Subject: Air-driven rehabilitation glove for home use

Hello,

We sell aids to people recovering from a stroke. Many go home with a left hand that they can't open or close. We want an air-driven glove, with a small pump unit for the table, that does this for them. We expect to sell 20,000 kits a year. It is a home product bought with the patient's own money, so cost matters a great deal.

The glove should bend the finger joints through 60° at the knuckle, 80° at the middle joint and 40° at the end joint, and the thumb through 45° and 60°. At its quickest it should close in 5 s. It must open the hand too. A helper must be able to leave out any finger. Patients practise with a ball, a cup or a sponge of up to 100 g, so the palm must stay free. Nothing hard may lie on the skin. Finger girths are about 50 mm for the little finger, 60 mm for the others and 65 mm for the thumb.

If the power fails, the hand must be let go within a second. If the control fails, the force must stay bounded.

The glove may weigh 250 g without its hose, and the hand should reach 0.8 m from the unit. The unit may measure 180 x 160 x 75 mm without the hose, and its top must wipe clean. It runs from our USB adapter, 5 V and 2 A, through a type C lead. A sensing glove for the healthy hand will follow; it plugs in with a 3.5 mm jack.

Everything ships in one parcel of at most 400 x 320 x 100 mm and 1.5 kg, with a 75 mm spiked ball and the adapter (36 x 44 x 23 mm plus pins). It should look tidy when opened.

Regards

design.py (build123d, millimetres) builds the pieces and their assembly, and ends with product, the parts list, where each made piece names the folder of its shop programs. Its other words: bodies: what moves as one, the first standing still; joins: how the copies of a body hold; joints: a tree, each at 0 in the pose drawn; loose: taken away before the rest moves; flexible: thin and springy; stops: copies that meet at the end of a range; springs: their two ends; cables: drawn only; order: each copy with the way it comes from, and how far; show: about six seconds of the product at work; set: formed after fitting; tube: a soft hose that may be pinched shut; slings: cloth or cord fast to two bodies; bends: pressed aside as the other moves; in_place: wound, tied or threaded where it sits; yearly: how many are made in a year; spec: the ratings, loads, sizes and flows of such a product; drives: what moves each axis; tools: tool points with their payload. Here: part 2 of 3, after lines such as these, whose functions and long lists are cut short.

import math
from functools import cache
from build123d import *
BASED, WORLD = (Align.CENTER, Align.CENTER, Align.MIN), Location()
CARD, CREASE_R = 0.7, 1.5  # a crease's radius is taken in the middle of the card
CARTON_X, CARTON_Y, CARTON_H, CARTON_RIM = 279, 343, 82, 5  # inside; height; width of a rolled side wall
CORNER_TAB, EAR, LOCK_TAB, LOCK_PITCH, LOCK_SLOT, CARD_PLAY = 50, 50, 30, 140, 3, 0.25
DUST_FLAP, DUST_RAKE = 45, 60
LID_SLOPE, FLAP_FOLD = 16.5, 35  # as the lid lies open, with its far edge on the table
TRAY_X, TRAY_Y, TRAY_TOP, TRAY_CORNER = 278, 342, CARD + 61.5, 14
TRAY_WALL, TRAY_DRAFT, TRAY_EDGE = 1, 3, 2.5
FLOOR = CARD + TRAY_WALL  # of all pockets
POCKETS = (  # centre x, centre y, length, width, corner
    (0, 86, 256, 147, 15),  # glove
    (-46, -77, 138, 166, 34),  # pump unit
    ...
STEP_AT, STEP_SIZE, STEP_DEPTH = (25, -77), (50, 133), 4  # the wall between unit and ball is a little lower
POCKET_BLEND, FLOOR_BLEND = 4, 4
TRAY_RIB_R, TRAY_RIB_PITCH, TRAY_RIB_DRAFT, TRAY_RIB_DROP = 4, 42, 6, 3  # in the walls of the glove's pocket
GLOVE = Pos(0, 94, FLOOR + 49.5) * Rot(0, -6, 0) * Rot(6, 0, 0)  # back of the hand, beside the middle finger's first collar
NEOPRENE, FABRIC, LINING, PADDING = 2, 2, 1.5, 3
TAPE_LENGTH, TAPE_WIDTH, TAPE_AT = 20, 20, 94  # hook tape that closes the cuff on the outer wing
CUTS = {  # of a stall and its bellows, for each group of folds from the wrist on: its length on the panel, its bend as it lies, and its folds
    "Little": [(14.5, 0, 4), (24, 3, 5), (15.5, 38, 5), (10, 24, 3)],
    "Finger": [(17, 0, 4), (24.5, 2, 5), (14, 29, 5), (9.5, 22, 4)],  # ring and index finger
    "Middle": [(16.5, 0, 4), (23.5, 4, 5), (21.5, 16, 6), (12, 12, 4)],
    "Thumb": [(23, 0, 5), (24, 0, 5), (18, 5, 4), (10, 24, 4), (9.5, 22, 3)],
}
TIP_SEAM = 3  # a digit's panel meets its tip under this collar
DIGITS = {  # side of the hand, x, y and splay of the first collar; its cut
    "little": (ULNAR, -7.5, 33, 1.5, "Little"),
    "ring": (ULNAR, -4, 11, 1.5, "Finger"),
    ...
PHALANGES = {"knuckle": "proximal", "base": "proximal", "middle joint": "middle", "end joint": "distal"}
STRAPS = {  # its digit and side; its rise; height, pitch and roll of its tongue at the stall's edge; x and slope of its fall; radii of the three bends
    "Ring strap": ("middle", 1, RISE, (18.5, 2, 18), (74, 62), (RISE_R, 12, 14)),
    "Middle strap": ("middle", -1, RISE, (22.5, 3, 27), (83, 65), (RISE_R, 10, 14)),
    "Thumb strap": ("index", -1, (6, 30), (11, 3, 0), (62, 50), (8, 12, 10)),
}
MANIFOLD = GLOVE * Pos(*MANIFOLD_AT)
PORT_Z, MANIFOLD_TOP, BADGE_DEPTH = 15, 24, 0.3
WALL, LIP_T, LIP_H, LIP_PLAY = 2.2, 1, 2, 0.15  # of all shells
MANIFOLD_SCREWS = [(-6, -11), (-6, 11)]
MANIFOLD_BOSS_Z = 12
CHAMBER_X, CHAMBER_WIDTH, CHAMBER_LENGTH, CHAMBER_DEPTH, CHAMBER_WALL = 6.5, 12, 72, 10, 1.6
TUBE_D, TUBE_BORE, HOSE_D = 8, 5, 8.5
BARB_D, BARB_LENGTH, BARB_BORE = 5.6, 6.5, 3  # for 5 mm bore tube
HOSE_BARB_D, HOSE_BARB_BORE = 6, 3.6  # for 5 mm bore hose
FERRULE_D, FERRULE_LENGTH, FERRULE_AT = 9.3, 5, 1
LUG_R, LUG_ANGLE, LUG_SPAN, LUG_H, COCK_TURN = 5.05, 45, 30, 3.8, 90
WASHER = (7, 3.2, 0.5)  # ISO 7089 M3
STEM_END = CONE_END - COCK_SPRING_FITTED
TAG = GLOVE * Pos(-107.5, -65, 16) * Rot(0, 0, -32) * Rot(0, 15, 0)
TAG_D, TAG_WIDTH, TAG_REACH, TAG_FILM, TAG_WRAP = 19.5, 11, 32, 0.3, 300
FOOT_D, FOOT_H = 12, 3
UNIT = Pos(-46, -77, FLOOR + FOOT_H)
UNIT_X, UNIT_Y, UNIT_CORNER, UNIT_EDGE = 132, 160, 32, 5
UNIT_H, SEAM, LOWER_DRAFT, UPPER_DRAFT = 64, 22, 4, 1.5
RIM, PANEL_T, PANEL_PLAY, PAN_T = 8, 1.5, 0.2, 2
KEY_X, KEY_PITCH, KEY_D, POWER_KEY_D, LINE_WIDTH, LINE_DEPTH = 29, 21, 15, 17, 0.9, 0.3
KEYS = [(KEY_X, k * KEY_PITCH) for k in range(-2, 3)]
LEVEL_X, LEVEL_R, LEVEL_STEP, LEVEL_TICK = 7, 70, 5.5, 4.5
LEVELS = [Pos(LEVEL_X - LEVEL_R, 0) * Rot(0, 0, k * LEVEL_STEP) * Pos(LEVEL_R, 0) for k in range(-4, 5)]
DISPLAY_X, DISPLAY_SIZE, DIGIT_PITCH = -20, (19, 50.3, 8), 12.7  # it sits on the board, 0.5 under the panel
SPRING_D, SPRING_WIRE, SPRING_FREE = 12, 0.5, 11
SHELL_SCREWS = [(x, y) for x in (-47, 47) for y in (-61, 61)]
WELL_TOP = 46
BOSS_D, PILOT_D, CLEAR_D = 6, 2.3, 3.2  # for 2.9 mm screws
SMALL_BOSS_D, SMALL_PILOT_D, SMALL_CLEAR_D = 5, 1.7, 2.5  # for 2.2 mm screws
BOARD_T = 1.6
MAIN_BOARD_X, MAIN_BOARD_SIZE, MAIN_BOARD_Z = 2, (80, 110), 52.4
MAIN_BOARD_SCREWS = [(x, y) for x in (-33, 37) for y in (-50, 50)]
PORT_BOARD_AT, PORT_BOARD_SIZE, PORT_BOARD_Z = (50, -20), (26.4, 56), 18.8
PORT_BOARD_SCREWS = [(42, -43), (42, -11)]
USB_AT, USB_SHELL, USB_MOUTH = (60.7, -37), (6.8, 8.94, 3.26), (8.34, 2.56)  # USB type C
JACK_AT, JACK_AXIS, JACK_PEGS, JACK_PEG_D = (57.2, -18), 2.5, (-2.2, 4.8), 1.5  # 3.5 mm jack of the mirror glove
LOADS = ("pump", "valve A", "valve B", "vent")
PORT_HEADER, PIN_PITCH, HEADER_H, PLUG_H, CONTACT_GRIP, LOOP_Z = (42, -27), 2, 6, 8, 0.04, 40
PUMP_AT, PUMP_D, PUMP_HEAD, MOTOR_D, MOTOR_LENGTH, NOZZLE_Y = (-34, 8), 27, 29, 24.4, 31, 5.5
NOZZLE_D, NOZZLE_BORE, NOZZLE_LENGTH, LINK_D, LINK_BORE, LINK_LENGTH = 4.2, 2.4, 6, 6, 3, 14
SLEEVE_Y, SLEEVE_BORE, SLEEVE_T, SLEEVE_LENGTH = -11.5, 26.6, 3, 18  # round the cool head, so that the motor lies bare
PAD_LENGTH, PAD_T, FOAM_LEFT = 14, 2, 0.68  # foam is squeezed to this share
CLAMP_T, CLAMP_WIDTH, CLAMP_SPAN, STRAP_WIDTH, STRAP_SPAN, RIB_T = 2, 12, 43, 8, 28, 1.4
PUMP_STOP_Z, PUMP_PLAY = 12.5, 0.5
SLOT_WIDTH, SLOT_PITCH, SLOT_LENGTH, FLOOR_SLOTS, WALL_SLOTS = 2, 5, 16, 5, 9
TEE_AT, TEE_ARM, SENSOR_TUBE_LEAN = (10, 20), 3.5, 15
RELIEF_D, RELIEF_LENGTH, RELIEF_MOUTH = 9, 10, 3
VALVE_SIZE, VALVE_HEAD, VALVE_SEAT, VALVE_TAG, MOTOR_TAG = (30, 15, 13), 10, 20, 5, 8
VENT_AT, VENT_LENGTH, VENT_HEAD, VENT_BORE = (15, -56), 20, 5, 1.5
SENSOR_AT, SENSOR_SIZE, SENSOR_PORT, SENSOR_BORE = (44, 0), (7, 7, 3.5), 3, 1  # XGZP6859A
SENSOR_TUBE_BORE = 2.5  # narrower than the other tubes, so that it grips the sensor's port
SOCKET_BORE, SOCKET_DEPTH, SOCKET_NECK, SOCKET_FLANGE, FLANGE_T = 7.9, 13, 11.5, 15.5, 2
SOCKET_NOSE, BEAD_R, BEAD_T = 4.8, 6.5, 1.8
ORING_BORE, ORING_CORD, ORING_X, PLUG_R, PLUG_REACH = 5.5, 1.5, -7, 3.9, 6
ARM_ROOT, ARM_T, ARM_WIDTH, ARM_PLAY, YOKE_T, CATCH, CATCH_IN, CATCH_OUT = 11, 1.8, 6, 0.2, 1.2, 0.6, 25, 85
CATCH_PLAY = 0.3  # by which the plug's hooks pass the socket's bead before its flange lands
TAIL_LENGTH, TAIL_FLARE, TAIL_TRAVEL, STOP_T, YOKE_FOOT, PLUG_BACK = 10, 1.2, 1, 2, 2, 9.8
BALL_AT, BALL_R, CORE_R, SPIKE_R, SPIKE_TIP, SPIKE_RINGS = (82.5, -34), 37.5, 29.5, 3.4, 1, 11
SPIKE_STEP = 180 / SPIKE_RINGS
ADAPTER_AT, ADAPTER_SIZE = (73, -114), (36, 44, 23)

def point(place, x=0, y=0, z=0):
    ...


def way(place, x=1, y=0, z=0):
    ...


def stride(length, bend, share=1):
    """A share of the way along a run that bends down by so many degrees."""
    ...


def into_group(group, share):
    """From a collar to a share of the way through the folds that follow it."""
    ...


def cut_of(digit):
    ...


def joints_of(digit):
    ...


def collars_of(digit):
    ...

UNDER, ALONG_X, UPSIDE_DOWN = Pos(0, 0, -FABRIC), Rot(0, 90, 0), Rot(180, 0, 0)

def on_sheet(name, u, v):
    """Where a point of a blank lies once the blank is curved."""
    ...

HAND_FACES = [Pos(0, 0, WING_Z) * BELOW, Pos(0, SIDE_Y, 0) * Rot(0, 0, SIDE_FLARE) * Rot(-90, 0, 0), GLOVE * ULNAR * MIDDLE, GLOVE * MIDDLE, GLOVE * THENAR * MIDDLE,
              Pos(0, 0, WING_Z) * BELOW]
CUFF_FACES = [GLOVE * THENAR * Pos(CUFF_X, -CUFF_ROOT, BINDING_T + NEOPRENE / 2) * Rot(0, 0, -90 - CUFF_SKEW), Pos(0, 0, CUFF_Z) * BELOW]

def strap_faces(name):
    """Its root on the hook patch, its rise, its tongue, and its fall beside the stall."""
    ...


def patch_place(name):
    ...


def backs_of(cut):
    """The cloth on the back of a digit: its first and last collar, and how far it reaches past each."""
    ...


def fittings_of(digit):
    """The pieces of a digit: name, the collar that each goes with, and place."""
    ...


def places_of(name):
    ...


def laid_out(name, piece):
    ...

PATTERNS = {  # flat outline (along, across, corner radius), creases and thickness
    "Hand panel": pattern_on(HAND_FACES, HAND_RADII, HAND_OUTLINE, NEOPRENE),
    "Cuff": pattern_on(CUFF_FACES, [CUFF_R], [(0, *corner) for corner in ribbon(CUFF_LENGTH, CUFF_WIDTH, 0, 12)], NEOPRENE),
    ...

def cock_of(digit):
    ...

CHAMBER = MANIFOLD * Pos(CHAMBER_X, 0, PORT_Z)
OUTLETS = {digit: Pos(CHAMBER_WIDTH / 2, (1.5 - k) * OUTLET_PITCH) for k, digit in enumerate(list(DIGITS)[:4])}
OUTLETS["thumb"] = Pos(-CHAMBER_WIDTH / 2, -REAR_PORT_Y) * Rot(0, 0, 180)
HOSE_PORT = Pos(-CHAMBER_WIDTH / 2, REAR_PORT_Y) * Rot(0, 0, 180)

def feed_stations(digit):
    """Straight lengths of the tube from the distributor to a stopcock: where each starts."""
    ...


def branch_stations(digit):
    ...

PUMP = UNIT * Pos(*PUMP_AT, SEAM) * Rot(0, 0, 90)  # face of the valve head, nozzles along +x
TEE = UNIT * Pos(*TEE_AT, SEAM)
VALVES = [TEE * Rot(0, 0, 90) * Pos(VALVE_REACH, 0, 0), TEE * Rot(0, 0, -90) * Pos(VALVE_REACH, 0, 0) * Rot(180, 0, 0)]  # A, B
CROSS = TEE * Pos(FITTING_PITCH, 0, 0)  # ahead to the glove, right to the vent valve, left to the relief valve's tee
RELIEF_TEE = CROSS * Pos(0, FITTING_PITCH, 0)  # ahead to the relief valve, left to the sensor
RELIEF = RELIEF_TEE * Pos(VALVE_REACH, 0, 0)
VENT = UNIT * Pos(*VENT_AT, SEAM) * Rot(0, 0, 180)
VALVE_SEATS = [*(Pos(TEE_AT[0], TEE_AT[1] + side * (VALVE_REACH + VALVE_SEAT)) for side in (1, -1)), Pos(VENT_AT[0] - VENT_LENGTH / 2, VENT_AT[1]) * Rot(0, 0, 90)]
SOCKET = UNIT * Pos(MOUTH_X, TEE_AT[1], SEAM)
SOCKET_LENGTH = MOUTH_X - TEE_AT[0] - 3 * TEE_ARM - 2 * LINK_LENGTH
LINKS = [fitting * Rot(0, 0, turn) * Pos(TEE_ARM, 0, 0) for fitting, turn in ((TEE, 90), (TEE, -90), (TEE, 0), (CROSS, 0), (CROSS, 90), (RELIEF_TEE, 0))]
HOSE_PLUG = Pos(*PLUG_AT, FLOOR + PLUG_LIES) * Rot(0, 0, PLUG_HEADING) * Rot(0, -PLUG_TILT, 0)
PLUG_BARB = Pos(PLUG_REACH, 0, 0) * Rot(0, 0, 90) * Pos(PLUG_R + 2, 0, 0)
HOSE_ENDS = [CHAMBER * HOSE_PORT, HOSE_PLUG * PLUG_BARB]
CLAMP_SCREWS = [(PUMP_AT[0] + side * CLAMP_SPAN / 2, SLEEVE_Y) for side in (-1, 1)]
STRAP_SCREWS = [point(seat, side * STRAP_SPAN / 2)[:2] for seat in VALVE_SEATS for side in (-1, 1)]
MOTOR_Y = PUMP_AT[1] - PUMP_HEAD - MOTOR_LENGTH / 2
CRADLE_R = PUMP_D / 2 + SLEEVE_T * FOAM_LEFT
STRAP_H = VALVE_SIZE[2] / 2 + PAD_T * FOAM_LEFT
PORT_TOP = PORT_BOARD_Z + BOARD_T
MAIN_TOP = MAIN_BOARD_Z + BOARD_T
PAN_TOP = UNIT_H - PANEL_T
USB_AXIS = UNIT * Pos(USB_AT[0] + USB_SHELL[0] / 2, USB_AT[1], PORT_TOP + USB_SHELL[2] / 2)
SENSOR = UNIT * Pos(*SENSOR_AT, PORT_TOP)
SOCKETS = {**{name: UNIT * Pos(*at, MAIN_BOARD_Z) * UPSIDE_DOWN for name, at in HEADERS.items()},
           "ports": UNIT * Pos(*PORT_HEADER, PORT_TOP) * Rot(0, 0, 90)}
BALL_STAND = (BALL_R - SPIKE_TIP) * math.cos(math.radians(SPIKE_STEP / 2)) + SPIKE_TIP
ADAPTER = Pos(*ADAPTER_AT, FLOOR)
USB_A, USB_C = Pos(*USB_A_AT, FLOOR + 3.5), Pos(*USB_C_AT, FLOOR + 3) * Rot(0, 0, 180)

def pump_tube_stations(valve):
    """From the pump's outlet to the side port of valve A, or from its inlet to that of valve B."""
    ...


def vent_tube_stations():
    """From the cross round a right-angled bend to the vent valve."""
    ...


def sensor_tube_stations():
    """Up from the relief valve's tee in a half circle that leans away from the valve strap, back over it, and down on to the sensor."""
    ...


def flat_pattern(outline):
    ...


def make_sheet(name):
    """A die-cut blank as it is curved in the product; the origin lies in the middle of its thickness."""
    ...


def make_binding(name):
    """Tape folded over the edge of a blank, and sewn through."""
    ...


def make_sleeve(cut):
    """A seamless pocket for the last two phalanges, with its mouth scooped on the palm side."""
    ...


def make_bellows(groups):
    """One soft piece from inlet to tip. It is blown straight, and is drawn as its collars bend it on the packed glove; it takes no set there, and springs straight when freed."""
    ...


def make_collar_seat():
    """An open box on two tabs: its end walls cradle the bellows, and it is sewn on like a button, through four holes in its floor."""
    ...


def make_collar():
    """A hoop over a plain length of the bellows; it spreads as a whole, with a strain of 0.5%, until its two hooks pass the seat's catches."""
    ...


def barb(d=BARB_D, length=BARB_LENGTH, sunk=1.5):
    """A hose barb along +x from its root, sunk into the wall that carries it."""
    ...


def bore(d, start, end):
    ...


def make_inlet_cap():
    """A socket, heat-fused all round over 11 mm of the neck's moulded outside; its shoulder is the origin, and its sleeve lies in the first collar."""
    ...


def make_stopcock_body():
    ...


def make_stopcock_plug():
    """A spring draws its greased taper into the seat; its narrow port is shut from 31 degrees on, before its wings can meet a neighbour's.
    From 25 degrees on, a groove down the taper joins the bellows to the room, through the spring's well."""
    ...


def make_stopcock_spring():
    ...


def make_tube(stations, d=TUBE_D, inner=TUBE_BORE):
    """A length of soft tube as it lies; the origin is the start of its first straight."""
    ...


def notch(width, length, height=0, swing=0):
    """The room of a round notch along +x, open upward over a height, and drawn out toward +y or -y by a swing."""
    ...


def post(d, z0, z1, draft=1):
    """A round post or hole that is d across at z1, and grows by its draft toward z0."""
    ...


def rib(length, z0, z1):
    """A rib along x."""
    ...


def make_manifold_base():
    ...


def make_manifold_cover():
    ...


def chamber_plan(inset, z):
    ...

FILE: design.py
def make_distributor():
    """One wide inlet and five outlets round a trough."""
    top = CHAMBER_DEPTH / 2
    with BuildPart() as distributor:
        extrude(chamber_plan(0, 0), top, both=True, taper=1)
        extrude(chamber_plan(CHAMBER_WALL, top), CHAMBER_WALL - CHAMBER_DEPTH, taper=1, mode=Mode.SUBTRACT)
        with Locations(*OUTLETS.values()):
            add(barb(sunk=1))
            add(bore(BARB_BORE, -CHAMBER_WIDTH / 4, BARB_LENGTH), mode=Mode.SUBTRACT)
        with Locations(HOSE_PORT):
            add(barb(HOSE_BARB_D, sunk=1))
            add(bore(HOSE_BARB_BORE, -CHAMBER_WIDTH / 4, BARB_LENGTH), mode=Mode.SUBTRACT)
    return distributor.part


LID_T = MANIFOLD_TOP - 2 - PORT_Z - CHAMBER_DEPTH / 2


def make_distributor_lid():
    ridge = CHAMBER_WALL / 2
    with BuildPart() as lid:
        extrude(chamber_plan(0.1, 0), LID_T, taper=1)
        # For ultrasonic welding: an energy director that melts into the trough's rim, and a tongue that locates the lid
        extrude(chamber_plan(ridge - 0.25, 0), -0.35, taper=30)
        extrude(chamber_plan(ridge + 0.25, 0), -0.35, taper=-30, mode=Mode.SUBTRACT)
        extrude(chamber_plan(CHAMBER_WALL + 0.1, 0), -1.2, taper=1)
        extrude(chamber_plan(CHAMBER_WALL + 1.3, -1.2), 1.2, taper=1, mode=Mode.SUBTRACT)
    return lid.part


# ================================================================ pump unit
def tub(inset, z0, z1, draft, edge=0):
    """The unit's plan, inset at z0, drawn to z1 with a draft and a rounded far edge."""
    with BuildPart() as part:
        with BuildSketch(Plane.XY.offset(z0)):
            RectangleRounded(UNIT_X - 2 * inset, UNIT_Y - 2 * inset, UNIT_CORNER - inset)
        extrude(amount=z1 - z0, taper=draft)
        if edge:
            fillet(part.edges().group_by(Axis.Z)[-1 if z1 > z0 else 0], edge)
    return part.part


def port_notches(height=0, reach=8):
    """Air socket, USB plug and mirror jack pass through the front wall at the seam."""
    front = UNIT_X / 2 - 2 * WALL
    with BuildPart() as usb:
        with BuildSketch(Plane.YZ):
            SlotOverall(13, 7.2)
            if height:
                Rectangle(13, height, align=(Align.CENTER, Align.MIN))
        extrude(amount=reach)
    return [Pos(front, TEE_AT[1], SEAM) * notch(SOCKET_NECK + 0.1, reach, height), Pos(front, USB_AT[1], SEAM) * usb.part,
            Pos(front, JACK_AT[1], SEAM) * notch(9, reach, height)]


def wall_slots():
    """The motor's warm air leaves by these slots in the rear wall."""
    with BuildPart() as slots:
        with BuildSketch(Plane.YZ.offset(-UNIT_X / 2 - 1)):
            with Locations((MOTOR_Y + SLOT_LENGTH, SEAM)):
                with GridLocations(SLOT_PITCH, 0, WALL_SLOTS, 1):
                    Trapezoid(SLOT_WIDTH + 0.3, SLOT_LENGTH, 89, align=(Align.CENTER, Align.MIN))
        extrude(amount=WALL + 2)
    return slots.part


def screw_well():
    return post(6.2, 0, WELL_TOP - 2)


def make_lower_shell():
    valve_floor = SEAM - VALVE_SIZE[2] / 2
    with BuildPart() as shell:
        add(tub(0, SEAM, 0, LOWER_DRAFT, UNIT_EDGE))
        add(tub(WALL - LIP_T, SEAM, SEAM + LIP_H, 0))
        add([tub(WALL, SEAM, WALL, LOWER_DRAFT, UNIT_EDGE - WALL), tub(WALL, SEAM, SEAM + LIP_H, 0)], mode=Mode.SUBTRACT)
        add(port_notches(LIP_H), mode=Mode.SUBTRACT)
        with Locations(*SHELL_SCREWS):
            add(post(9.6, WALL, WELL_TOP))
            add(screw_well(), mode=Mode.SUBTRACT)
            Cylinder(CLEAR_D / 2, WELL_TOP, align=BASED, mode=Mode.SUBTRACT)
        # Cradle of the pump
        with Locations(*((PUMP_AT[0], SLEEVE_Y + y) for y in (-6, 6))):
            add(rib(2 * CRADLE_R + 4, WALL, SEAM - 4))
        add(Pos(PUMP_AT[0], SLEEVE_Y, SEAM) * Rot(0, 0, 90) * bore(2 * CRADLE_R, -SLEEVE_LENGTH / 2, SLEEVE_LENGTH / 2), mode=Mode.SUBTRACT)
        # A stop at each end of the pump
        with Locations(*((PUMP_AT[0], y) for y in (PUMP_AT[1] + PUMP_PLAY + RIB_T / 2, MOTOR_Y - MOTOR_LENGTH / 2 - PUMP_PLAY - RIB_T / 2))):
            add(rib(CLAMP_WIDTH, WALL, PUMP_STOP_Z))
        # Pockets of the valves
        with Locations(*(seat * Pos(0, step) for seat in VALVE_SEATS for step in (-7, 7))):
            add(rib(VALVE_SIZE[1] + 5, WALL, valve_floor + 3))
            with Locations((0, 0, valve_floor)):
                Box(VALVE_SIZE[1] + 0.2, 4, 4, align=BASED, mode=Mode.SUBTRACT)
        # A rest under the sockets
        with Locations(Pos(USB_AT[0] - 5, (USB_AT[1] + JACK_AT[1]) / 2) * Rot(0, 0, 90)):
            add(rib(10, WALL, PORT_BOARD_Z))
        for screws, top in ((CLAMP_SCREWS + STRAP_SCREWS, SEAM), (PORT_BOARD_SCREWS, PORT_BOARD_Z)):
            with Locations(*screws):
                add(post(BOSS_D, WALL, top, 0.6))
                add(post(PILOT_D - 0.3, top, WALL + 1, 0.55), mode=Mode.SUBTRACT)
        # Slots through which the valves breathe and the buzzer is heard, and slots that let cool air in under the motor
        with Locations((PUMP_AT[0], 48), (PUMP_AT[0], MOTOR_Y)):
            with GridLocations(SLOT_PITCH, 0, FLOOR_SLOTS, 1):
                Box(SLOT_WIDTH, SLOT_LENGTH, WALL, align=BASED, mode=Mode.SUBTRACT)
    return shell.part


def make_upper_shell():
    pan = PAN_TOP - PAN_T
    with BuildPart() as shell:
        add(tub(0, SEAM, UNIT_H, UPPER_DRAFT, UNIT_EDGE))
        add([tub(WALL, SEAM, UNIT_H - WALL, UPPER_DRAFT, UNIT_EDGE - WALL), tub(WALL - LIP_T - LIP_PLAY, SEAM, SEAM + LIP_H + 0.2, 0)], mode=Mode.SUBTRACT)
        add(tub(RIM - PAN_T, UNIT_H - WALL, pan, 3))
        add(tub(RIM, UNIT_H, PAN_TOP, 1), mode=Mode.SUBTRACT)
        add([*port_notches(), wall_slots()], mode=Mode.SUBTRACT)
        with Locations(*SHELL_SCREWS):
            add(post(BOSS_D, pan, WELL_TOP))
            add(post(PILOT_D - 0.25, WELL_TOP, pan, 0.55), mode=Mode.SUBTRACT)
        with Locations(*MAIN_BOARD_SCREWS):
            add(post(SMALL_BOSS_D, pan, MAIN_TOP))
            add(post(SMALL_PILOT_D - 0.12, MAIN_TOP, pan + 0.3, 0.55), mode=Mode.SUBTRACT)
        # Windows for the key springs, the level lamps and the display
        with BuildSketch(Plane.XY.offset(pan)):
            with Locations(*KEYS):
                Circle(SPRING_D / 2 + 1)
            with Locations(*LEVELS):
                Rectangle(3, LEVEL_TICK)
            with Locations((DISPLAY_X, 0)):
                RectangleRounded(DISPLAY_SIZE[0] + 1.5, DISPLAY_SIZE[1] + 1.5, 1)
        extrude(amount=PAN_T, mode=Mode.SUBTRACT)
    return shell.part


PANEL_SIZE = (UNIT_X - 2 * (RIM + PANEL_PLAY), UNIT_Y - 2 * (RIM + PANEL_PLAY), UNIT_CORNER - RIM - PANEL_PLAY)
KEY_RINGS = [(at, POWER_KEY_D if at[1] == 0 else KEY_D) for at in KEYS]


def make_panel():
    """One closed sheet of smoked acrylic, taped down all round, through which display and lamps shine; a ring marks each touch key, and a tick each of the nine levels."""
    with BuildPart() as panel:
        with BuildSketch():
            RectangleRounded(*PANEL_SIZE)
        extrude(amount=PANEL_T)
        with BuildSketch(Plane.XY.offset(PANEL_T)):
            for at, d in KEY_RINGS:
                with Locations(at):
                    Circle(d / 2)
                    Circle(d / 2 - LINE_WIDTH, mode=Mode.SUBTRACT)
            with Locations(*LEVELS):
                Rectangle(LINE_WIDTH, LEVEL_TICK)
        extrude(amount=-LINE_DEPTH, mode=Mode.SUBTRACT)
    return panel.part


def make_board(centre, size, screws, hole):
    with BuildPart() as board:
        with BuildSketch():
            with Locations(centre):
                RectangleRounded(*size, 2)
            with Locations(*screws):
                Circle(hole / 2, mode=Mode.SUBTRACT)
        extrude(amount=BOARD_T)
    return board.part


def make_main_board():
    return make_board((MAIN_BOARD_X, 0), MAIN_BOARD_SIZE, MAIN_BOARD_SCREWS, SMALL_CLEAR_D)


def make_port_board():
    with BuildPart() as board:
        add(make_board(PORT_BOARD_AT, PORT_BOARD_SIZE, PORT_BOARD_SCREWS, CLEAR_D))
        with Locations(*((JACK_AT[0] + x, JACK_AT[1]) for x in JACK_PEGS)):
            Cylinder(JACK_PEG_D / 2, BOARD_T, align=BASED, mode=Mode.SUBTRACT)
    return board.part


def make_ring(d, inner, length):
    with BuildPart() as ring:
        Cylinder(d / 2, length, align=BASED)
        Cylinder(inner / 2, length, align=BASED, mode=Mode.SUBTRACT)
    return ring.part


def make_key_spring():
    return make_ring(SPRING_D, SPRING_D - 2 * SPRING_WIRE, PAN_TOP - MAIN_TOP)


def make_pump_sleeve():
    return make_ring(SLEEVE_BORE + 2 * SLEEVE_T, SLEEVE_BORE, SLEEVE_LENGTH)


def clamp_room(valve):
    """What a clamp spans, as a section across it."""
    with BuildSketch(Plane.XZ) as room:
        if valve:
            Trapezoid(VALVE_SIZE[1] + 0.8, STRAP_H, 88, align=(Align.CENTER, Align.MIN))
        else:
            Circle(CRADLE_R)
    return room.sketch


def make_clamp(valve):
    """A saddle with two ears, over the pump's sleeve or over a valve and its pad."""
    span, width = (STRAP_SPAN, STRAP_WIDTH) if valve else (CLAMP_SPAN, CLAMP_WIDTH)
    with BuildPart() as clamp:
        with BuildSketch(Plane.XZ):
            if valve:
                Trapezoid(VALVE_SIZE[1] + 0.8 + 2 * CLAMP_T, STRAP_H + CLAMP_T, 88, align=(Align.CENTER, Align.MIN))
            else:
                Circle(CRADLE_R + CLAMP_T)
            Rectangle(span + 10, CLAMP_T, align=(Align.CENTER, Align.MIN))
        extrude(amount=width, both=True)
        extrude(clamp_room(valve), width, both=True, mode=Mode.SUBTRACT)
        with BuildSketch():
            RectangleRounded(span + 8, width, 3)
        extrude(amount=span / 2, taper=1.5, mode=Mode.INTERSECT)
        with GridLocations(span, 0, 2, 1):
            Cylinder(CLEAR_D / 2, CLAMP_T, align=BASED, mode=Mode.SUBTRACT)
    return clamp.part


def socket_r(x):
    return SOCKET_BORE / 2 + (x - ORING_X) * math.tan(math.radians(0.55))


def make_air_socket():
    """Two flanges trap it between the shells, and the plug catches behind the bead at its mouth, which is the origin."""
    outer, neck, flange = -SOCKET_NOSE, SOCKET_NECK / 2, SOCKET_FLANGE / 2
    inner, groove = outer - FLANGE_T - WALL - 0.8, BEAD_R - CATCH - 0.4
    with BuildPart() as socket:
        with BuildSketch():
            Polygon((-SOCKET_LENGTH, 0), (-SOCKET_DEPTH, 0), (-SOCKET_DEPTH, socket_r(-SOCKET_DEPTH)), (-1.2, socket_r(-1.2)), (0, SOCKET_BORE / 2 + 0.6),
                    (0, BEAD_R - 0.5), (-0.6, BEAD_R), (-BEAD_T, BEAD_R), (-BEAD_T - 0.05, groove), (outer, groove), (outer - 0.05, flange - 0.6), (outer - 0.6, flange),
                    (outer - FLANGE_T + 0.2, flange), (outer - FLANGE_T + 0.15, neck), (inner + 0.15, neck), (inner, flange), (inner - FLANGE_T + 0.2, flange),
                    (inner - FLANGE_T, neck), (-SOCKET_DEPTH - 0.6, neck), (-SOCKET_DEPTH - 1.8, LINK_D / 2), (-SOCKET_LENGTH, LINK_D / 2 - 0.1), align=None)
        revolve(axis=Axis.X)
        add(Pos(-SOCKET_LENGTH, 0, 0) * Rot(0, 0, 180) * barb(NOZZLE_D, NOZZLE_LENGTH))
        add(Rot(0, 90, 0) * post(NOZZLE_BORE - 0.2, -SOCKET_DEPTH + 1, -SOCKET_LENGTH - NOZZLE_LENGTH, 0.55), mode=Mode.SUBTRACT)
    return socket.part


def make_hose_plug():
    """A swivelling elbow; its two arms rock on a thin yoke. A pinch of 3 N on their tails lifts the hooks off the socket, and at 1.3% of strain the tails land on a stop."""
    nose, tip, groove, back = SOCKET_BORE / 2 - 0.15, 1.5 - SOCKET_DEPTH, ORING_CORD * 0.7, ARM_ROOT + YOKE_T
    inside, hook, tail = BEAD_R + ARM_PLAY, BEAD_R - CATCH, back + TAIL_LENGTH
    steep, shallow = (1 / math.tan(math.radians(angle)) for angle in (CATCH_OUT, CATCH_IN))
    crest = -BEAD_T - CATCH_PLAY - CATCH * steep
    end = crest - 0.3 - (CATCH + ARM_PLAY) * shallow
    stop = inside + TAIL_FLARE * (1 - STOP_T / TAIL_LENGTH) - TAIL_TRAVEL
    with BuildPart() as plug:
        with BuildSketch():
            Polygon((tip, 0), (PLUG_BACK, 0), (PLUG_BACK - 0.1, PLUG_R), (1.7, PLUG_R), (1.5, PLUG_R + 1.6), (0.05, PLUG_R + 1.6), (0, nose), (ORING_X + groove, nose),
                    (ORING_X + groove - 0.05, ORING_BORE / 2), (ORING_X - groove + 0.05, ORING_BORE / 2), (ORING_X - groove, nose),
                    (tip + 0.8, nose), (tip, nose - 0.6), align=None)
        revolve(axis=Axis.X)
        with BuildSketch(Plane.XZ) as arms:
            Polygon((ARM_ROOT, 0), (back, 0), (back, inside), (tail, inside + TAIL_FLARE), (tail, inside + TAIL_FLARE + ARM_T), (back, inside + ARM_T),
                    (end, inside + ARM_T), (end, inside), (crest - 0.3, hook), (crest, hook), (crest + (CATCH + ARM_PLAY) * steep, inside), (ARM_ROOT, inside), align=None)
            fillet(arms.vertices().group_by(Axis.X)[-1], 0.7)
            # The yoke's foot, and a T between the tails that stops them
            Polygon((PLUG_BACK - 1, 0), (tail, 0), (tail, stop), (tail - STOP_T, stop), (tail - STOP_T, STOP_T / 2), (back + 3, STOP_T / 2),
                    (back + 1, YOKE_FOOT), (PLUG_BACK - 1, YOKE_FOOT), align=None)
            fillet([arms.vertices().sort_by_distance((x, z, 0))[0] for x in (ARM_ROOT, back) for z in (YOKE_FOOT, inside)], 0.5)
            mirror(about=Plane.XZ)
        extrude(amount=ARM_WIDTH / 2, both=True)
        with Locations(PLUG_BARB):
            add([Rot(0, 90, 0) * post(HOSE_BARB_D + 0.8, -PLUG_R - 2, 0), barb(HOSE_BARB_D)])
            add(Rot(0, 90, 0) * post(HOSE_BARB_BORE - 0.3, BARB_LENGTH, -PLUG_R - 4, 0.6), mode=Mode.SUBTRACT)
        add(Rot(0, 90, 0) * post(BARB_BORE - 0.1, tip, PLUG_REACH, 0.6), mode=Mode.SUBTRACT)
    return plug.part


# ================================================================ bought parts
def nozzle():
    with BuildPart() as part:
        add(barb(NOZZLE_D, NOZZLE_LENGTH, 0.5))
    return part.part


def make_pump_head():
    """Crank housing, diaphragm block and screwed valve head; the nozzles point along +x."""
    with BuildPart() as head:
        add(bore(PUMP_D, -PUMP_HEAD, 0))
        for x in (-4, -7, -14):
            add(bore(PUMP_D, x - 0.8, x) - bore(PUMP_D - 1, x - 0.8, x), mode=Mode.SUBTRACT)
        with Locations((0, -NOZZLE_Y), (0, NOZZLE_Y)):
            add(nozzle())
            add(bore(NOZZLE_BORE, -3, NOZZLE_LENGTH), mode=Mode.SUBTRACT)
        with Locations(*(Rot(turn, 0, 0) * Pos(0, 0, PUMP_D / 2 - 2.4) for turn in (0, 120, 240))):
            add(bore(3.6, 0, 1.2))
    return head.part


def make_pump_motor():
    with BuildPart() as motor:
        add(bore(MOTOR_D, -MOTOR_LENGTH, 0))
        fillet(motor.edges().sort_by(Axis.X)[0], 1)
        add(bore(6.4, -MOTOR_LENGTH - 1.5, 0))
        with Locations(*((-MOTOR_LENGTH - 1.5, 0, z) for z in (-MOTOR_TAG, MOTOR_TAG))):
            Box(4, 2, 0.5)
    return motor.part


def make_valve(vent=False):
    """Three ports: the side one to the pump, the front one (shut at rest) to the glove, the rear one to the room.
    The vent valve has no side port, and at rest is open from its front port to the room."""
    length, width, height = (VENT_LENGTH, *VALVE_SIZE[1:]) if vent else VALVE_SIZE
    head = VENT_HEAD if vent else VALVE_HEAD
    with BuildPart() as valve:
        Box(length, width, height, align=(Align.MIN, Align.CENTER, Align.CENTER))
        with Locations(*(((length + head) / 2, side * width / 2) for side in (-1, 1))):
            Box(length - head - 3, width, height - 2.4, mode=Mode.SUBTRACT)
        add([bore(height - 2.6, head, length), bore(3, length, length + 5)])
        with Locations(*((length + 1.5, side * VALVE_TAG, 0) for side in (-1, 1))):
            Box(3, 1.5, 0.5)
        with Locations(Rot(0, 0, 180), *([] if vent else [Pos(head / 2, width / 2) * Rot(0, 0, 90)])):
            add(nozzle())
            add(bore(NOZZLE_BORE, -2, NOZZLE_LENGTH), mode=Mode.SUBTRACT)
        if vent:
            add(bore(VENT_BORE, 0, length + 5), mode=Mode.SUBTRACT)
    return valve.part

def make_tee(cross=False):
    reach = TEE_ARM + NOZZLE_LENGTH
    with BuildPart() as tee:
        Sphere(NOZZLE_D / 2 + 0.9)
        with Locations(*(Rot(0, 0, turn) for turn in range(-90, 270 if cross else 180, 90))):
            add([bore(NOZZLE_D + 0.8, 0, TEE_ARM), Pos(TEE_ARM, 0, 0) * nozzle()])
        add([bore(NOZZLE_BORE, -reach if cross else 0, reach), Rot(0, 0, 90) * bore(NOZZLE_BORE + 0.1, -reach, reach)], mode=Mode.SUBTRACT)
    return tee.part


def make_pressure_sensor():
    with BuildPart() as sensor:
        Box(*SENSOR_SIZE, align=BASED)
        with Locations(Pos(0, 0, SENSOR_SIZE[2]) * Rot(0, -90, 0)):
            add(barb(SENSOR_PORT, NOZZLE_LENGTH, 0.5))
            add(bore(SENSOR_BORE, -1, NOZZLE_LENGTH), mode=Mode.SUBTRACT)
    return sensor.part


def make_relief_valve():
    """A sprung poppet, shut at rest, between its one barb and a mouth that is open to the room."""
    with BuildPart() as valve:
        add(bore(RELIEF_D, 0, RELIEF_LENGTH))
        with Locations(Rot(0, 0, 180)):
            add(nozzle())
        add([bore(NOZZLE_BORE, -NOZZLE_LENGTH, 2), bore(RELIEF_MOUTH, RELIEF_LENGTH / 2, RELIEF_LENGTH)], mode=Mode.SUBTRACT)
    return valve.part


def make_display():
    with BuildPart() as display:
        Box(*DISPLAY_SIZE, align=BASED)
        with BuildSketch(Plane.XY.offset(DISPLAY_SIZE[2])):
            with GridLocations(0, DIGIT_PITCH, 1, 4):
                with GridLocations(6.4, 0, 3, 1):
                    Rectangle(1.2, 5)
                with GridLocations(6.4, 6.8, 2, 2):
                    Rectangle(5, 1.2)
        extrude(amount=-0.2, mode=Mode.SUBTRACT)
    return display.part


def make_header(ways):
    with BuildPart() as header:
        Box(PIN_PITCH * ways + 1.9, 4.5, HEADER_H, align=BASED)
        add(make_lead_plug(ways, grip=0), mode=Mode.SUBTRACT)
    return header.part


def make_lead_plug(ways, grip=CONTACT_GRIP):
    with BuildPart() as plug:
        with Locations((0, 0, 1.5)):
            Box(PIN_PITCH * ways + 0.8 + grip, 3.3 + grip, PLUG_H - 1.5, align=BASED)
        with Locations((0, 1.7, 2.5)):
            Box(1.2, 1.1, PLUG_H - 2.5, align=BASED)
    return plug.part


def make_usb_socket():
    with BuildPart() as socket:
        with BuildSketch(Plane.YZ):
            SlotOverall(*USB_SHELL[1:])
        extrude(amount=-USB_SHELL[0])
        with BuildSketch(Plane.YZ):
            SlotOverall(*USB_MOUTH)
        extrude(amount=0.6 - USB_SHELL[0], mode=Mode.SUBTRACT)
    return socket.part


def make_usb_c_plug():
    with BuildPart() as plug:
        with BuildSketch(Plane.YZ.offset(0.4)):
            SlotOverall(*(size + CONTACT_GRIP for size in USB_MOUTH))
        extrude(amount=0.2 - USB_SHELL[0])
        with BuildSketch(Plane.YZ.offset(0.4)):
            SlotOverall(11.5, 6)
        extrude(amount=16)
        add(bore(5, 16, 22))
    return plug.part


def make_usb_a_plug():
    """USB type A: a shell of 12 x 4.5."""
    with BuildPart() as plug:
        with BuildSketch(Plane.YZ.offset(-2)):
            RectangleRounded(15, 7, 2)
        extrude(amount=14)
        add(bore(5, -7, 0))
        with Locations((12, 0, 0)):
            Box(12, 12, 4.5, align=(Align.MIN, Align.CENTER, Align.CENTER))
        with Locations((15, 0, 0.9)):
            Box(9, 11.4, 2, align=(Align.MIN, Align.CENTER, Align.CENTER), mode=Mode.SUBTRACT)
    return plug.part


def make_jack():
    with BuildPart() as jack:
        Box(11.6, 5.8, 2 * JACK_AXIS)
        add(bore(5, 0, 8.3))
        add(bore(3.6, -5, 8.3), mode=Mode.SUBTRACT)
    return jack.part


def make_adapter():
    width, length, height = ADAPTER_SIZE
    with BuildPart() as adapter:
        Box(*ADAPTER_SIZE, align=BASED)
        fillet(adapter.edges().filter_by(Axis.Y), 5)
        fillet(adapter.faces().sort_by(Axis.Y)[0].edges(), 1.5)
        with Locations(*((side * 6.35, length / 2 + 8, height / 2) for side in (-1, 1))):
            Box(1.5, 16, 6.3)
        with Locations((0, 4.5 - length / 2, height / 2)):
            Box(12.5, 9, 5.1, mode=Mode.SUBTRACT)
    return adapter.part


def make_screw(d, length):
    head = round(1.9 * d, 1)
    with BuildPart() as screw:
        with BuildSketch(Plane.XZ):
            Polygon((0, -length), (0.1 * d, -length), (d / 2, 0.8 * d - length), (d / 2, 0), (head / 2, 0), (head / 2, 0.48 * d), (0.62 * d, 0.83 * d), (0, 0.83 * d), align=None)
        revolve(axis=Axis.Z)
        with Locations((0, 0, 0.83 * d)):
            Box(d, 0.22 * d, 0.8 * d, mode=Mode.SUBTRACT)
            Box(0.22 * d, d, 0.8 * d, mode=Mode.SUBTRACT)
    return screw.part


def make_foot():
    with BuildPart() as foot:
        Cone(FOOT_D / 2 - 0.95, FOOT_D / 2, FOOT_H, align=(Align.CENTER, Align.CENTER, Align.MAX))
    return foot.part


def make_o_ring():
    with BuildPart() as ring:
        Torus((ORING_BORE + ORING_CORD) / 2, ORING_CORD / 2)
    return ring.part


# ================================================================ ball, tray and carton
def spike_places():
    """Rings of spikes from pole to pole."""
    places = []
    for ring in range(SPIKE_RINGS):
        tilt = (ring + 0.5) * SPIKE_STEP
        count = round(360 / SPIKE_STEP * math.sin(math.radians(tilt)))
        places += [Rot(0, 0, (k + (ring % 2 + 0.5) / 2) * 360 / count) * Rot(0, tilt, 0) for k in range(count)]
    return places


def make_ball():
    """A stock massage ball, seamless, of soft PVC."""
    with BuildPart() as spike:
        with BuildSketch(Plane.XZ):
            with BuildLine():
                tip = CenterArc((0, BALL_R - SPIKE_TIP), SPIKE_TIP, 26, 64)
                foot = Polyline(tip @ 1, (0, CORE_R - 1), (SPIKE_R, CORE_R - 1))
                TangentArc(tip @ 0, foot @ 1, tangent=-(tip % 0))
            make_face()
        revolve(axis=Axis.Z)
    places = spike_places()
    with BuildPart() as ball:
        with Locations(places[0]):
            Sphere(CORE_R)
        with Locations(*places):
            add(spike.part)
    return ball.part


def pocket_plan(inset):
    with BuildSketch(Plane.XY.offset(TRAY_TOP)) as plan:
        for x, y, length, width, corner in POCKETS:
            with Locations((x, y)):
                RectangleRounded(length + 2 * inset, width + 2 * inset, corner + inset)
        wires = [face.outer_wire().order_edges() for face in plan.faces()]
        corners = [a @ 1 for edges in wires for a, b in zip(edges, edges[1:] + edges[:1]) if (a % 1).get_angle(b % 0) > 1]
        fillet([plan.vertices().sort_by_distance(corner)[0] for corner in corners], POCKET_BLEND - inset)
    return plan.sketch


def tray_ribs(inset):
    """Round ribs that grow out of the walls of the glove's pocket, from under its edge to its floor."""
    x, y, length, width, _ = POCKETS[0]
    walls = [(Rot(0, 0, turn), span, count) for turn, span, count in ((0, length, 3), (90, width, 5), (180, length, 3), (270, width, 5))]
    return [Pos(x, y, TRAY_TOP - TRAY_RIB_DROP) * wall * Pos(span / 2 + TRAY_RIB_R, (k - (count - 1) / 2) * TRAY_RIB_PITCH) * Rot(0, 90 + TRAY_RIB_DRAFT, 0)
            * bore(2 * (TRAY_RIB_R - inset), 0, TRAY_TOP) for wall, span, count in walls for k in range(count)]


def tray_step(inset):
    """The room of the shallow step in the wall between two pockets, with an even wave at each end."""
    half, run = STEP_SIZE[1] / 2, 1.5 * STEP_DEPTH
    with BuildPart() as room:
        with BuildSketch(Plane.YZ.offset(STEP_AT[0]).shift_origin((*STEP_AT, TRAY_TOP - inset))):
            with BuildLine():
                upper = TangentArc((half + run, 0), (half, -STEP_DEPTH / 2), tangent=(-1, 0))
                lower = TangentArc(upper @ 1, (half - run, -STEP_DEPTH), tangent=upper % 1)
                Line(lower @ 1, (0, -STEP_DEPTH))
                Polyline(upper @ 0, (half + run, STEP_DEPTH), (0, STEP_DEPTH))
                mirror(about=Plane.YZ)
            make_face()
        extrude(amount=STEP_SIZE[0] / 2, both=True)
    return room.part


def tray_form(inset=0):
    """The solid under the tray's face, or under its back."""
    with BuildPart() as form:
        with BuildSketch(Plane.XY.offset(CARD)):
            RectangleRounded(TRAY_X - 2 * inset, TRAY_Y - 2 * inset, TRAY_CORNER - inset)
        extrude(amount=TRAY_TOP - CARD - inset, taper=TRAY_DRAFT)
        for plan in pocket_plan(inset).faces():
            room = extrude(plan, TRAY_TOP + inset - FLOOR, (0, 0, -1), taper=TRAY_DRAFT, mode=Mode.PRIVATE)
            add(room.solid().fillet(FLOOR_BLEND + inset, room.faces().sort_by(Axis.Z)[0].edges()) - tray_ribs(inset), mode=Mode.SUBTRACT)
        add(tray_step(inset), mode=Mode.SUBTRACT)
        fillet(form.edges().group_by(Axis.Z)[-1].filter_by(lambda edge: edge.length > STEP_SIZE[0]), TRAY_EDGE - inset)
    return form.part


def make_tray():
    with BuildPart() as tray:
        add(tray_form())
        # Trimmed square, it keeps a foot at each corner of its skirt
        with Locations((0, 0, CARD)):
            Box(TRAY_X, TRAY_Y, TRAY_WALL, align=BASED)
        add(tray_form(TRAY_WALL), mode=Mode.SUBTRACT)
    return tray.part


def flap(start, end, fold, *edge):
    """A panel that hangs on a crease in its parent's outline. Its own outline runs anticlockwise, x away from the crease: corners (x, y, radius) and further flaps."""
    half = math.dist(start, end) / 2
    crease = Pos((start[0] + end[0]) / 2, (start[1] + end[1]) / 2) * Rot(0, 0, math.degrees(math.atan2(start[0] - end[0], end[1] - start[1])))
    return {"crease": crease, "half": half, "fold": fold, "bend": CREASE_R * math.radians(abs(fold)), "edge": [(0, -half, 0), *edge, (0, half, 0)]}


def on_both_sides(x0, x1, half, fold, edge):
    """Two flaps that mirror each other on a panel's sides; the edge is that of the first."""
    return flap((x0, -half), (x1, -half), fold, *edge), flap((x1, half), (x0, half), fold, *((x, -y, radius) for x, y, radius in reversed(edge)))


def carton_outline():
    """A one-piece mailer, FEFCO 0427. Each side wall rolls over two corner tabs and locks into the floor; the lid's ears slide into the rolled walls."""
    floor_x, floor_y = (CARTON_X + CARD) / 2 - CREASE_R, (CARTON_Y - CARD) / 2 + CARTON_RIM - CREASE_R
    wall, tab_y = CARTON_H - CARD - 2 * CREASE_R, (CARTON_Y + CARD) / 2 + CARD + CARD_PLAY - CREASE_R
    inner, lock = wall + CREASE_R - CARD / 2 - CARD_PLAY, CARD + CARD_PLAY
    locks = [corner for y in (-LOCK_PITCH / 2, LOCK_PITCH / 2) for corner in (
        (inner, y - LOCK_TAB / 2, 0), (inner + lock, y - LOCK_TAB / 2 + 1, 0), (inner + lock, y + LOCK_TAB / 2 - 1, 0), (inner, y + LOCK_TAB / 2, 0))]

    def beyond(x, *edge):
        return flap((x, -floor_x), (x, floor_x), 90, *edge)

    side = beyond(wall, beyond(CARTON_RIM - CARD - 2 * CREASE_R, (inner, -floor_x, 0), *locks, (inner, floor_x, 0)))
    rise = wall / 2 - CARD
    tabs = on_both_sides(CARD, wall - CARD, tab_y, 90, [(CORNER_TAB, -rise, 3), (CORNER_TAB, rise, 3)])
    lid_x, lid_y, ear_y = CARTON_X + CARD - CREASE_R, (CARTON_Y - CARD) / 2 - CARD_PLAY - CREASE_R, tab_y + CARD + CARD_PLAY
    reach = lid_x / 2 - LOCK_SLOT
    dust = on_both_sides(LOCK_SLOT, lid_x - LOCK_SLOT, lid_y, FLAP_FOLD, [(DUST_FLAP, DUST_RAKE - reach, 20), (DUST_FLAP, reach - DUST_RAKE, 20)])
    ears = on_both_sides(2 * CARD, wall, ear_y, FLAP_FOLD, [(EAR, -rise, 5), (EAR, rise, EAR - 6)])
    tuck = flap((lid_x, -lid_y), (lid_x, lid_y), FLAP_FOLD, (2 * CARD, -lid_y, 0), *ears, (2 * CARD, lid_y, 0))
    lid = flap((wall, -lid_y), (wall, lid_y), -90 - LID_SLOPE, dust[0], tuck, dust[1])
    top = [(wall, -tab_y, 0), (wall, tab_y, 0)]
    rear, front = (flap((way * floor_x, -way * tab_y), (way * floor_x, way * tab_y), 90, tabs[0], top[0], *lids, top[1], tabs[1]) for way, lids in ((1, [lid]), (-1, [])))
    return [rear, flap((floor_x, floor_y), (-floor_x, floor_y), 90, side), front, flap((-floor_x, -floor_y), (floor_x, -floor_y), 90, side)]


LOCK_SLOTS = [(x, side * (CARTON_Y / 2 + LOCK_SLOT / 2 - CARD_PLAY)) for x in (-LOCK_PITCH / 2, LOCK_PITCH / 2) for side in (-1, 1)]


def make_carton():
    floor = carton_outline()
    panels = [(Pos(0, 0, CARD / 2), floor)]
    with BuildPart() as carton:
        for place, edge in panels:
            corners = []
            for item in edge:
                if isinstance(item, tuple):
                    corners.append(item)
                    continue
                crease, half, fold = place * item["crease"], item["half"], item["fold"]
                corners += [(*point(item["crease"], 0, y)[:2], 0) for y in (-half, half)]
                section = Face.make_rect(CARD, 2 * half, Plane((0, 0, 0), (0, 0, 1), (1, 0, 0)))
                revolve(crease * section, Axis(point(crease, 0, 0, math.copysign(CREASE_R, fold)), way(crease, 0, -fold, 0)), abs(fold))
                panels.append((crease * stride(item["bend"], -fold), item["edge"]))
            extrude(place * Pos(0, 0, -CARD / 2) * flat_pattern(corners), CARD, dir=way(place, 0, 0, 1))
            if edge is floor:
                with Locations(*LOCK_SLOTS):
                    Box(LOCK_TAB + 2, LOCK_SLOT, CARD, align=BASED, mode=Mode.SUBTRACT)
    return carton.part


if __name__ == "__main__":
    sheet = {name: make_sheet(name) for name in PATTERNS}
    bellows, sleeve = {cut: make_bellows(groups) for cut, groups in CUTS.items()}, {cut: make_sleeve(cut) for cut in CUTS}
    seat, collar, inlet_cap = make_collar_seat(), make_collar(), make_inlet_cap()
    cock_body, cock_plug, cock_spring = make_stopcock_body(), make_stopcock_plug(), make_stopcock_spring()
    washer, ferrule = make_ring(*WASHER), make_ring(FERRULE_D, HOSE_D, FERRULE_LENGTH)
    feed = {digit: feed_stations(digit)[0][0] * make_tube(feed_stations(digit)) for digit in DIGITS}
    branch = {digit: branch_stations(digit)[0][0] * make_tube(branch_stations(digit)) for digit in DIGITS}
    pump_tube = [pump_tube_stations(k)[0][0] * make_tube(pump_tube_stations(k), LINK_D, LINK_BORE) for k in range(2)]
    screw, small_screw, foot, key_spring = make_screw(2.9, 9.5), make_screw(2.2, 6.5), make_foot(), make_key_spring()
    vent_tube = vent_tube_stations()[0][0] * make_tube(vent_tube_stations(), LINK_D, LINK_BORE)
    sensor_tube = sensor_tube_stations()[0][0] * make_tube(sensor_tube_stations(), LINK_D, SENSOR_TUBE_BORE)
    valve, valve_strap, tee, link_tube = make_valve(), make_clamp(valve=True), make_tee(), make_ring(LINK_D, LINK_BORE, LINK_LENGTH)
    header, lead_plug = {ways: make_header(ways) for ways in (2, 4)}, {ways: make_lead_plug(ways) for ways in (2, 4)}

    assembly = Compound(children=[
        make_carton(),  # Carton-1
        make_tray(),  # Tray-1
        HAND_FACES[0] * sheet["Hand panel"],  # Hand panel-1
        HAND_FACES[0] * make_binding("Hand panel"),  # Edge binding-1
        CUFF_FACES[0] * sheet["Cuff"],  # Cuff-1
        CUFF_FACES[0] * make_binding("Cuff"),  # Cuff binding-1
        CUFF_FACES[0] * on_sheet("Cuff", TAPE_AT, 0) * Pos(0, 0, -(NEOPRENE + FABRIC) / 2) * sheet["Cuff tape"],  # Cuff tape-1
        strap_faces("Ring strap")[0] * sheet["Ring strap"],  # Ring strap-1
        strap_faces("Middle strap")[0] * sheet["Middle strap"],  # Middle strap-1
        strap_faces("Thumb strap")[0] * sheet["Thumb strap"],  # Thumb strap-1
        *[patch_place(name) * sheet["Hook patch"] for name in ("Ring strap", "Middle strap")],  # Hook patch
        patch_place("Thumb strap") * sheet["Thumb patch"],  # Thumb patch-1
        *laid_out("Little panel", sheet["Little panel"]),  # Little panel
        *laid_out("Finger panel", sheet["Finger panel"]),  # Finger panel
        *laid_out("Middle panel", sheet["Middle panel"]),  # Middle panel
        *laid_out("Thumb panel", sheet["Thumb panel"]),  # Thumb panel
        *laid_out("Little tip", sheet["Little tip"]),  # Little tip
        *laid_out("Finger tip", sheet["Finger tip"]),  # Finger tip
        *laid_out("Middle tip", sheet["Middle tip"]),  # Middle tip
        *laid_out("Thumb tip", sheet["Thumb tip"]),  # Thumb tip
        *laid_out("Little sleeve", sleeve["Little"]),  # Little sleeve
        *laid_out("Finger sleeve", sleeve["Finger"]),  # Finger sleeve
        *laid_out("Middle sleeve", sleeve["Middle"]),  # Middle sleeve
        *laid_out("Thumb sleeve", sleeve["Thumb"]),  # Thumb sleeve
        *laid_out("Little bellows", bellows["Little"]),  # Little bellows
        *laid_out("Finger bellows", bellows["Finger"]),  # Finger bellows
        *laid_out("Middle bellows", bellows["Middle"]),  # Middle bellows
        *laid_out("Thumb bellows", bellows["Thumb"]),  # Thumb bellows
        *laid_out("Collar seat", seat),  # Collar seat
        *laid_out("Collar", collar),  # Collar
        *laid_out("Inlet cap", inlet_cap),  # Inlet cap
        *[cock_of(digit) * cock_body for digit in DIGITS],  # Stopcock body
        *[cock_of(digit) * cock_plug for digit in DIGITS],  # Stopcock plug
        *[cock_of(digit) * Pos(0, 0, STEM_END) * cock_spring for digit in DIGITS],  # Stopcock spring
        *[cock_of(digit) * Pos(0, 0, STEM_END - WASHER[2]) * washer for digit in DIGITS],  # Washer
        *[cock_of(digit) * Pos(0, 0, STEM_END - WASHER[2]) * UPSIDE_DOWN * small_screw for digit in DIGITS],  # Small screw
        feed["little"],  # Little feed tube-1
        feed["ring"],  # Ring feed tube-1
        feed["middle"],  # Middle feed tube-1
        feed["index"],  # Index feed tube-1
        feed["thumb"],  # Thumb feed tube-1
        branch["little"],  # Little branch tube-1
        branch["ring"],  # Ring branch tube-1
        branch["middle"],  # Middle branch tube-1
        branch["index"],  # Index branch tube-1
        branch["thumb"],  # Thumb branch tube-1
        TAG * Rot(0, 0, -90) * Pos(-TAG_REACH, 0, (TUBE_D + TAG_FILM) / 2) * sheet["Direction tag"],  # Direction tag-1
        MANIFOLD * make_manifold_base(),  # Manifold base-1
        MANIFOLD * make_manifold_cover(),  # Manifold cover-1
        CHAMBER * make_distributor(),  # Distributor-1
        CHAMBER * Pos(0, 0, CHAMBER_DEPTH / 2) * make_distributor_lid(),  # Distributor lid-1
        *[MANIFOLD * Pos(x, y, MANIFOLD_BOSS_Z - 1.6) * UPSIDE_DOWN * small_screw for x, y in MANIFOLD_SCREWS],  # Small screw
        UNIT * make_lower_shell(),  # Lower shell-1
        UNIT * make_upper_shell(),  # Upper shell-1
        UNIT * Pos(0, 0, PAN_TOP) * make_panel(),  # Panel-1
        UNIT * Pos(0, 0, MAIN_BOARD_Z) * make_main_board(),  # Main board-1
        UNIT * Pos(DISPLAY_X, 0, MAIN_TOP) * make_display(),  # Display-1
        *[UNIT * Pos(x, y, MAIN_TOP) * key_spring for x, y in KEYS],  # Key spring
        *[UNIT * Pos(x, y, MAIN_BOARD_Z) * UPSIDE_DOWN * small_screw for x, y in MAIN_BOARD_SCREWS],  # Small screw
        UNIT * Pos(0, 0, PORT_BOARD_Z) * make_port_board(),  # Port board-1
        USB_AXIS * make_usb_socket(),  # USB socket-1
        UNIT * Pos(*JACK_AT, PORT_TOP + JACK_AXIS) * make_jack(),  # Mirror jack-1
        SENSOR * make_pressure_sensor(),  # Pressure sensor-1
        *[SOCKETS[name] * header[2] for name in LOADS],  # Load header
        *[SOCKETS[name] * lead_plug[2] for name in LOADS],  # Load plug
        *[SOCKETS[name] * header[4] for name in ("supply", "ports")],  # Supply header
        *[SOCKETS[name] * lead_plug[4] for name in ("supply", "ports")],  # Supply plug
        PUMP * make_pump_head(),  # Pump head-1
        PUMP * Pos(-PUMP_HEAD, 0, 0) * make_pump_motor(),  # Pump motor-1
        UNIT * Pos(PUMP_AT[0], SLEEVE_Y + SLEEVE_LENGTH / 2, SEAM) * Rot(90, 0, 0) * make_pump_sleeve(),  # Pump sleeve-1
        UNIT * Pos(PUMP_AT[0], SLEEVE_Y, SEAM) * make_clamp(valve=False),  # Pump clamp-1
        *[place * valve for place in VALVES],  # Solenoid valve
        VENT * make_valve(vent=True),  # Vent valve-1
        *[UNIT * place * Pos(0, 0, SEAM) * valve_strap for place in VALVE_SEATS],  # Valve strap
        *[UNIT * place * Pos(-PAD_LENGTH / 2, 0, SEAM + STRAP_H - PAD_T / 2) * sheet["Valve pad"] for place in VALVE_SEATS],  # Valve pad
        pump_tube[0],  # Pressure tube-1
        pump_tube[1],  # Suction tube-1
        vent_tube,  # Vent tube-1
        sensor_tube,  # Sensor tube-1
        *[place * tee for place in (TEE, RELIEF_TEE)],  # Tee
        CROSS * make_tee(cross=True),  # Cross-1
        RELIEF * make_relief_valve(),  # Relief valve-1
        *[place * ALONG_X * link_tube for place in LINKS],  # Link tube
        SOCKET * make_air_socket(),  # Air socket-1
        HOSE_PLUG * make_hose_plug(),  # Hose plug-1
        *[end * Pos(FERRULE_AT, 0, 0) * ALONG_X * ferrule for end in HOSE_ENDS],  # Hose ferrule
        HOSE_PLUG * Pos(ORING_X, 0, 0) * ALONG_X * make_o_ring(),  # O-ring-1
        *[UNIT * Pos(x, y, SEAM + CLAMP_T) * screw for x, y in CLAMP_SCREWS + STRAP_SCREWS],  # Screw
        *[UNIT * Pos(x, y, PORT_TOP) * screw for x, y in PORT_BOARD_SCREWS],  # Screw
        *[UNIT * Pos(x, y, WELL_TOP - 2) * UPSIDE_DOWN * screw for x, y in SHELL_SCREWS],  # Screw
        *[UNIT * Pos(x, y, 0) * foot for x, y in SHELL_SCREWS],  # Foot
        USB_C * make_usb_c_plug(),  # USB C plug-1
        USB_A * make_usb_a_plug(),  # USB A plug-1
        ADAPTER * make_adapter(),  # Adapter-1
        Pos(*BALL_AT, FLOOR + BALL_STAND) * make_ball(),  # Ball-1
    ])


# ================================================================ copies, joints and leads
def copies(name, count, first=1):
    return [f"{name}-{k}" for k in range(first, first + count)]


def of_digit(name, digit):
    return f"{name}-{list(DIGITS).index(digit) + 1}"


def copy_at(name, digit, collar):
    return f"{name}-{list(places_of(name)).index((digit, collar)) + 1}"


def stall_copy(kind, digit):
    """A digit's bellows, panel, tip or sleeve."""
    return next(copy_at(name, digit, k) for name, k, _ in fittings_of(digit) if name == f"{cut_of(digit)} {kind}")


def back_copies(digit):
    """The cloths on the back of a digit, each with the collars that it carries."""
    return {stall_copy(name.split()[1], digit): range(first, last + 1) for name, (first, last, _, _) in backs_of(cut_of(digit)).items()}


def tube_copy(kind, digit):
    return f"{digit.capitalize()} {kind} tube-1"


def link_of(digit, collar):
    """The body that carries a collar."""
    passed = [name for name, _, _, groups, _ in joints_of(digit) if groups[0] < collar]
    return f"{digit} {PHALANGES[passed[-1]]}" if passed else "hand"


def glove_bodies():
    bodies = {"hand": ["Hand panel-1", "Cuff-1", "Cuff tape-1", "Edge binding-1", "Cuff binding-1", *PATCH_COPIES.values(), *(f"{name}-1" for name in STRAPS),
                       "Direction tag-1", "Manifold base-1", "Manifold cover-1", "Distributor-1", "Distributor lid-1", "Hose ferrule-1", *MANIFOLD_FIXINGS]}
    for digit in DIGITS:
        bodies["hand"] += [*(of_digit(name, digit) for name in ("Stopcock body", "Stopcock spring")), tube_copy("feed", digit), tube_copy("branch", digit)]
        bodies[f"{digit} cock plug"] = [of_digit(name, digit) for name in ("Stopcock plug", "Washer", "Small screw")]
        for name, k, _ in fittings_of(digit):
            bodies.setdefault(link_of(digit, k), []).append(copy_at(name, digit, k))
    return bodies


def digit_joins(digit):
    inlet, cock, panel = of_digit("Inlet cap", digit), of_digit("Stopcock body", digit), stall_copy("panel", digit)
    return [[panel, "Hand panel-1", "sew"], *([stall_copy("sleeve", digit), cloth, "sew"] for cloth in back_copies(digit)),
            *([copy_at("Collar seat", digit, k), cloth, "sew"] for cloth, collars in back_copies(digit).items() for k in collars),
            *([copy_at("Collar", digit, k), copy_at("Collar seat", digit, k), "snap"] for k in range(len(collars_of(digit)))),
            [inlet, stall_copy("bellows", digit), "weld"], [tube_copy("feed", digit), "Distributor-1", "press"], [tube_copy("feed", digit), cock, "press"],
            [tube_copy("branch", digit), cock, "press"], [tube_copy("branch", digit), inlet, "press"]]


def bend_of(digit, groups):
    """The curl of a joint as the glove lies."""
    return sum(CUTS[cut_of(digit)][k][1] for k in groups)


def digit_joints(digit):
    """From the tip to the hand; a range is counted from the curl in which the glove lies."""
    joints = []
    for name, travel, _, groups, share in reversed(joints_of(digit)):
        hinge, bend = groups[0], bend_of(digit, groups)
        pivot = collars_of(digit)[hinge] * into_group(CUTS[cut_of(digit)][hinge], share) * Pos(0, 0, -FABRIC / 2)
        across = GLOVE * Rot(0, 0, DIGITS[digit][3]) if name == "knuckle" else pivot  # the wearer's knuckles lie in one row, so the fingers close side by side
        joints.append({"name": f"{digit} {name}", "type": "hinge", "on": link_of(digit, hinge), "moves": link_of(digit, hinge + 1), "at": point(pivot),
                       "axis": way(across, 0, 1, 0), "range": [-bend, travel - bend], "flexes": stall_copy("bellows", digit)})
    return joints + [{"name": f"{digit} cock", "type": "hinge", "on": "hand", "moves": f"{digit} cock plug", "at": point(cock_of(digit)), "axis": way(cock_of(digit), 0, 0, 1),
                      "range": [0, COCK_TURN], "holds_by": [of_digit("Stopcock plug", digit), of_digit("Stopcock body", digit)]}]

def digit_drives(digit):
    """The folds over a joint push against a collar beside them. The one bellows bends the first joint together with the second."""
    bellows, joints, drives = stall_copy("bellows", digit), joints_of(digit), []
    for k, (name, _, speed, groups, _) in enumerate(joints):
        by = [copy_at("Collar", digit, groups[0]), bellows] if k < 2 else [bellows, copy_at("Collar", digit, groups[0] + 1)]
        drives.append({"joint": f"{digit} {name}", "by": by, "rated": RATED_NM, "peak": PEAK_NM, "speed": speed, **({} if k else {"with": f"{digit} {joints[1][0]}"})})
    return drives


def digit_slings(digit):
    """Each cloth of a stall, and the first and last link that it is sewn to."""
    last = len(collars_of(digit)) - 1
    cloths = {**back_copies(digit), stall_copy("sleeve", digit): (last - 2, last)}
    return [[cloth, link_of(digit, collars[0]), link_of(digit, collars[-1])] for cloth, collars in cloths.items()]


def curl(share, flex, digits):
    """The first joint at a share of its way from the flat hand to the fist, and the others so many degrees from how they lie."""
    return {f"{digit} {name}": max(flex, -bend_of(digit, groups)) if k else round(share * travel - bend_of(digit, groups))
            for digit in digits for k, (name, travel, _, groups, _) in enumerate(joints_of(digit))}


def put(names, place=WORLD, side=(0, 0, 1), travel=40):
    return {"put": names if isinstance(names, list) else [names], "from": way(place, *side), "travel": travel}


def built_aside(name, first, *steps):
    return {"group": name, "steps": [{"put": first if isinstance(first, list) else [first]}, *steps]}


def digit_steps(digit):
    """What is built aside: the stall, whose seats are sewn on while its back lies flat; the bellows with its cap, which is then tested for leaks; and the stopcock."""
    places, (panel, tip) = collars_of(digit), back_copies(digit)
    return [built_aside(f"{digit} stall", panel, put(tip, places[TIP_SEAM], (1, 0, 0), 10),
                        *(put(copy_at("Collar seat", digit, k), place, travel=10) for k, place in enumerate(places)),
                        put(stall_copy("sleeve", digit), places[-2], (0, 0, -1), 30)),
            built_aside(f"{digit} actuator", stall_copy("bellows", digit), put(of_digit("Inlet cap", digit), places[0], (-1, 0, 0), 15)),
            built_aside(f"{digit} stopcock", of_digit("Stopcock body", digit), put(of_digit("Stopcock plug", digit), cock_of(digit), travel=25),
                        *(put(of_digit(name, digit), cock_of(digit), (0, 0, -1), 10) for name in ("Stopcock spring", "Washer", "Small screw")))]


def actuator_steps(digit):
    """The straight bellows is laid on its first seat, and is bent on to the others as the collars snap over it."""
    places = collars_of(digit)
    return [put(f"@{digit} actuator", places[2], travel=25), *(put(copy_at("Collar", digit, k), place, travel=12) for k, place in enumerate(places))]


def on(body, place, *stops):
    """Points of a cable in the frame of a place: each (x, y, z), with or without its direction."""
    return [[body, point(place, *stop[:3]), *([way(place, *stop[3:])] if stop[3:] else [])] for stop in stops]


def lead(socket, way_no, ways, colour, route):
    """A 24 AWG wire from one way of a keyed plug."""
    x = (way_no - (ways - 1) / 2) * PIN_PITCH
    return {"d": 1.2, "finish": f"{colour} plastic", "through": on("tray", SOCKETS[socket], (x, 0, PLUG_H, 0, 0, 1)) + route}
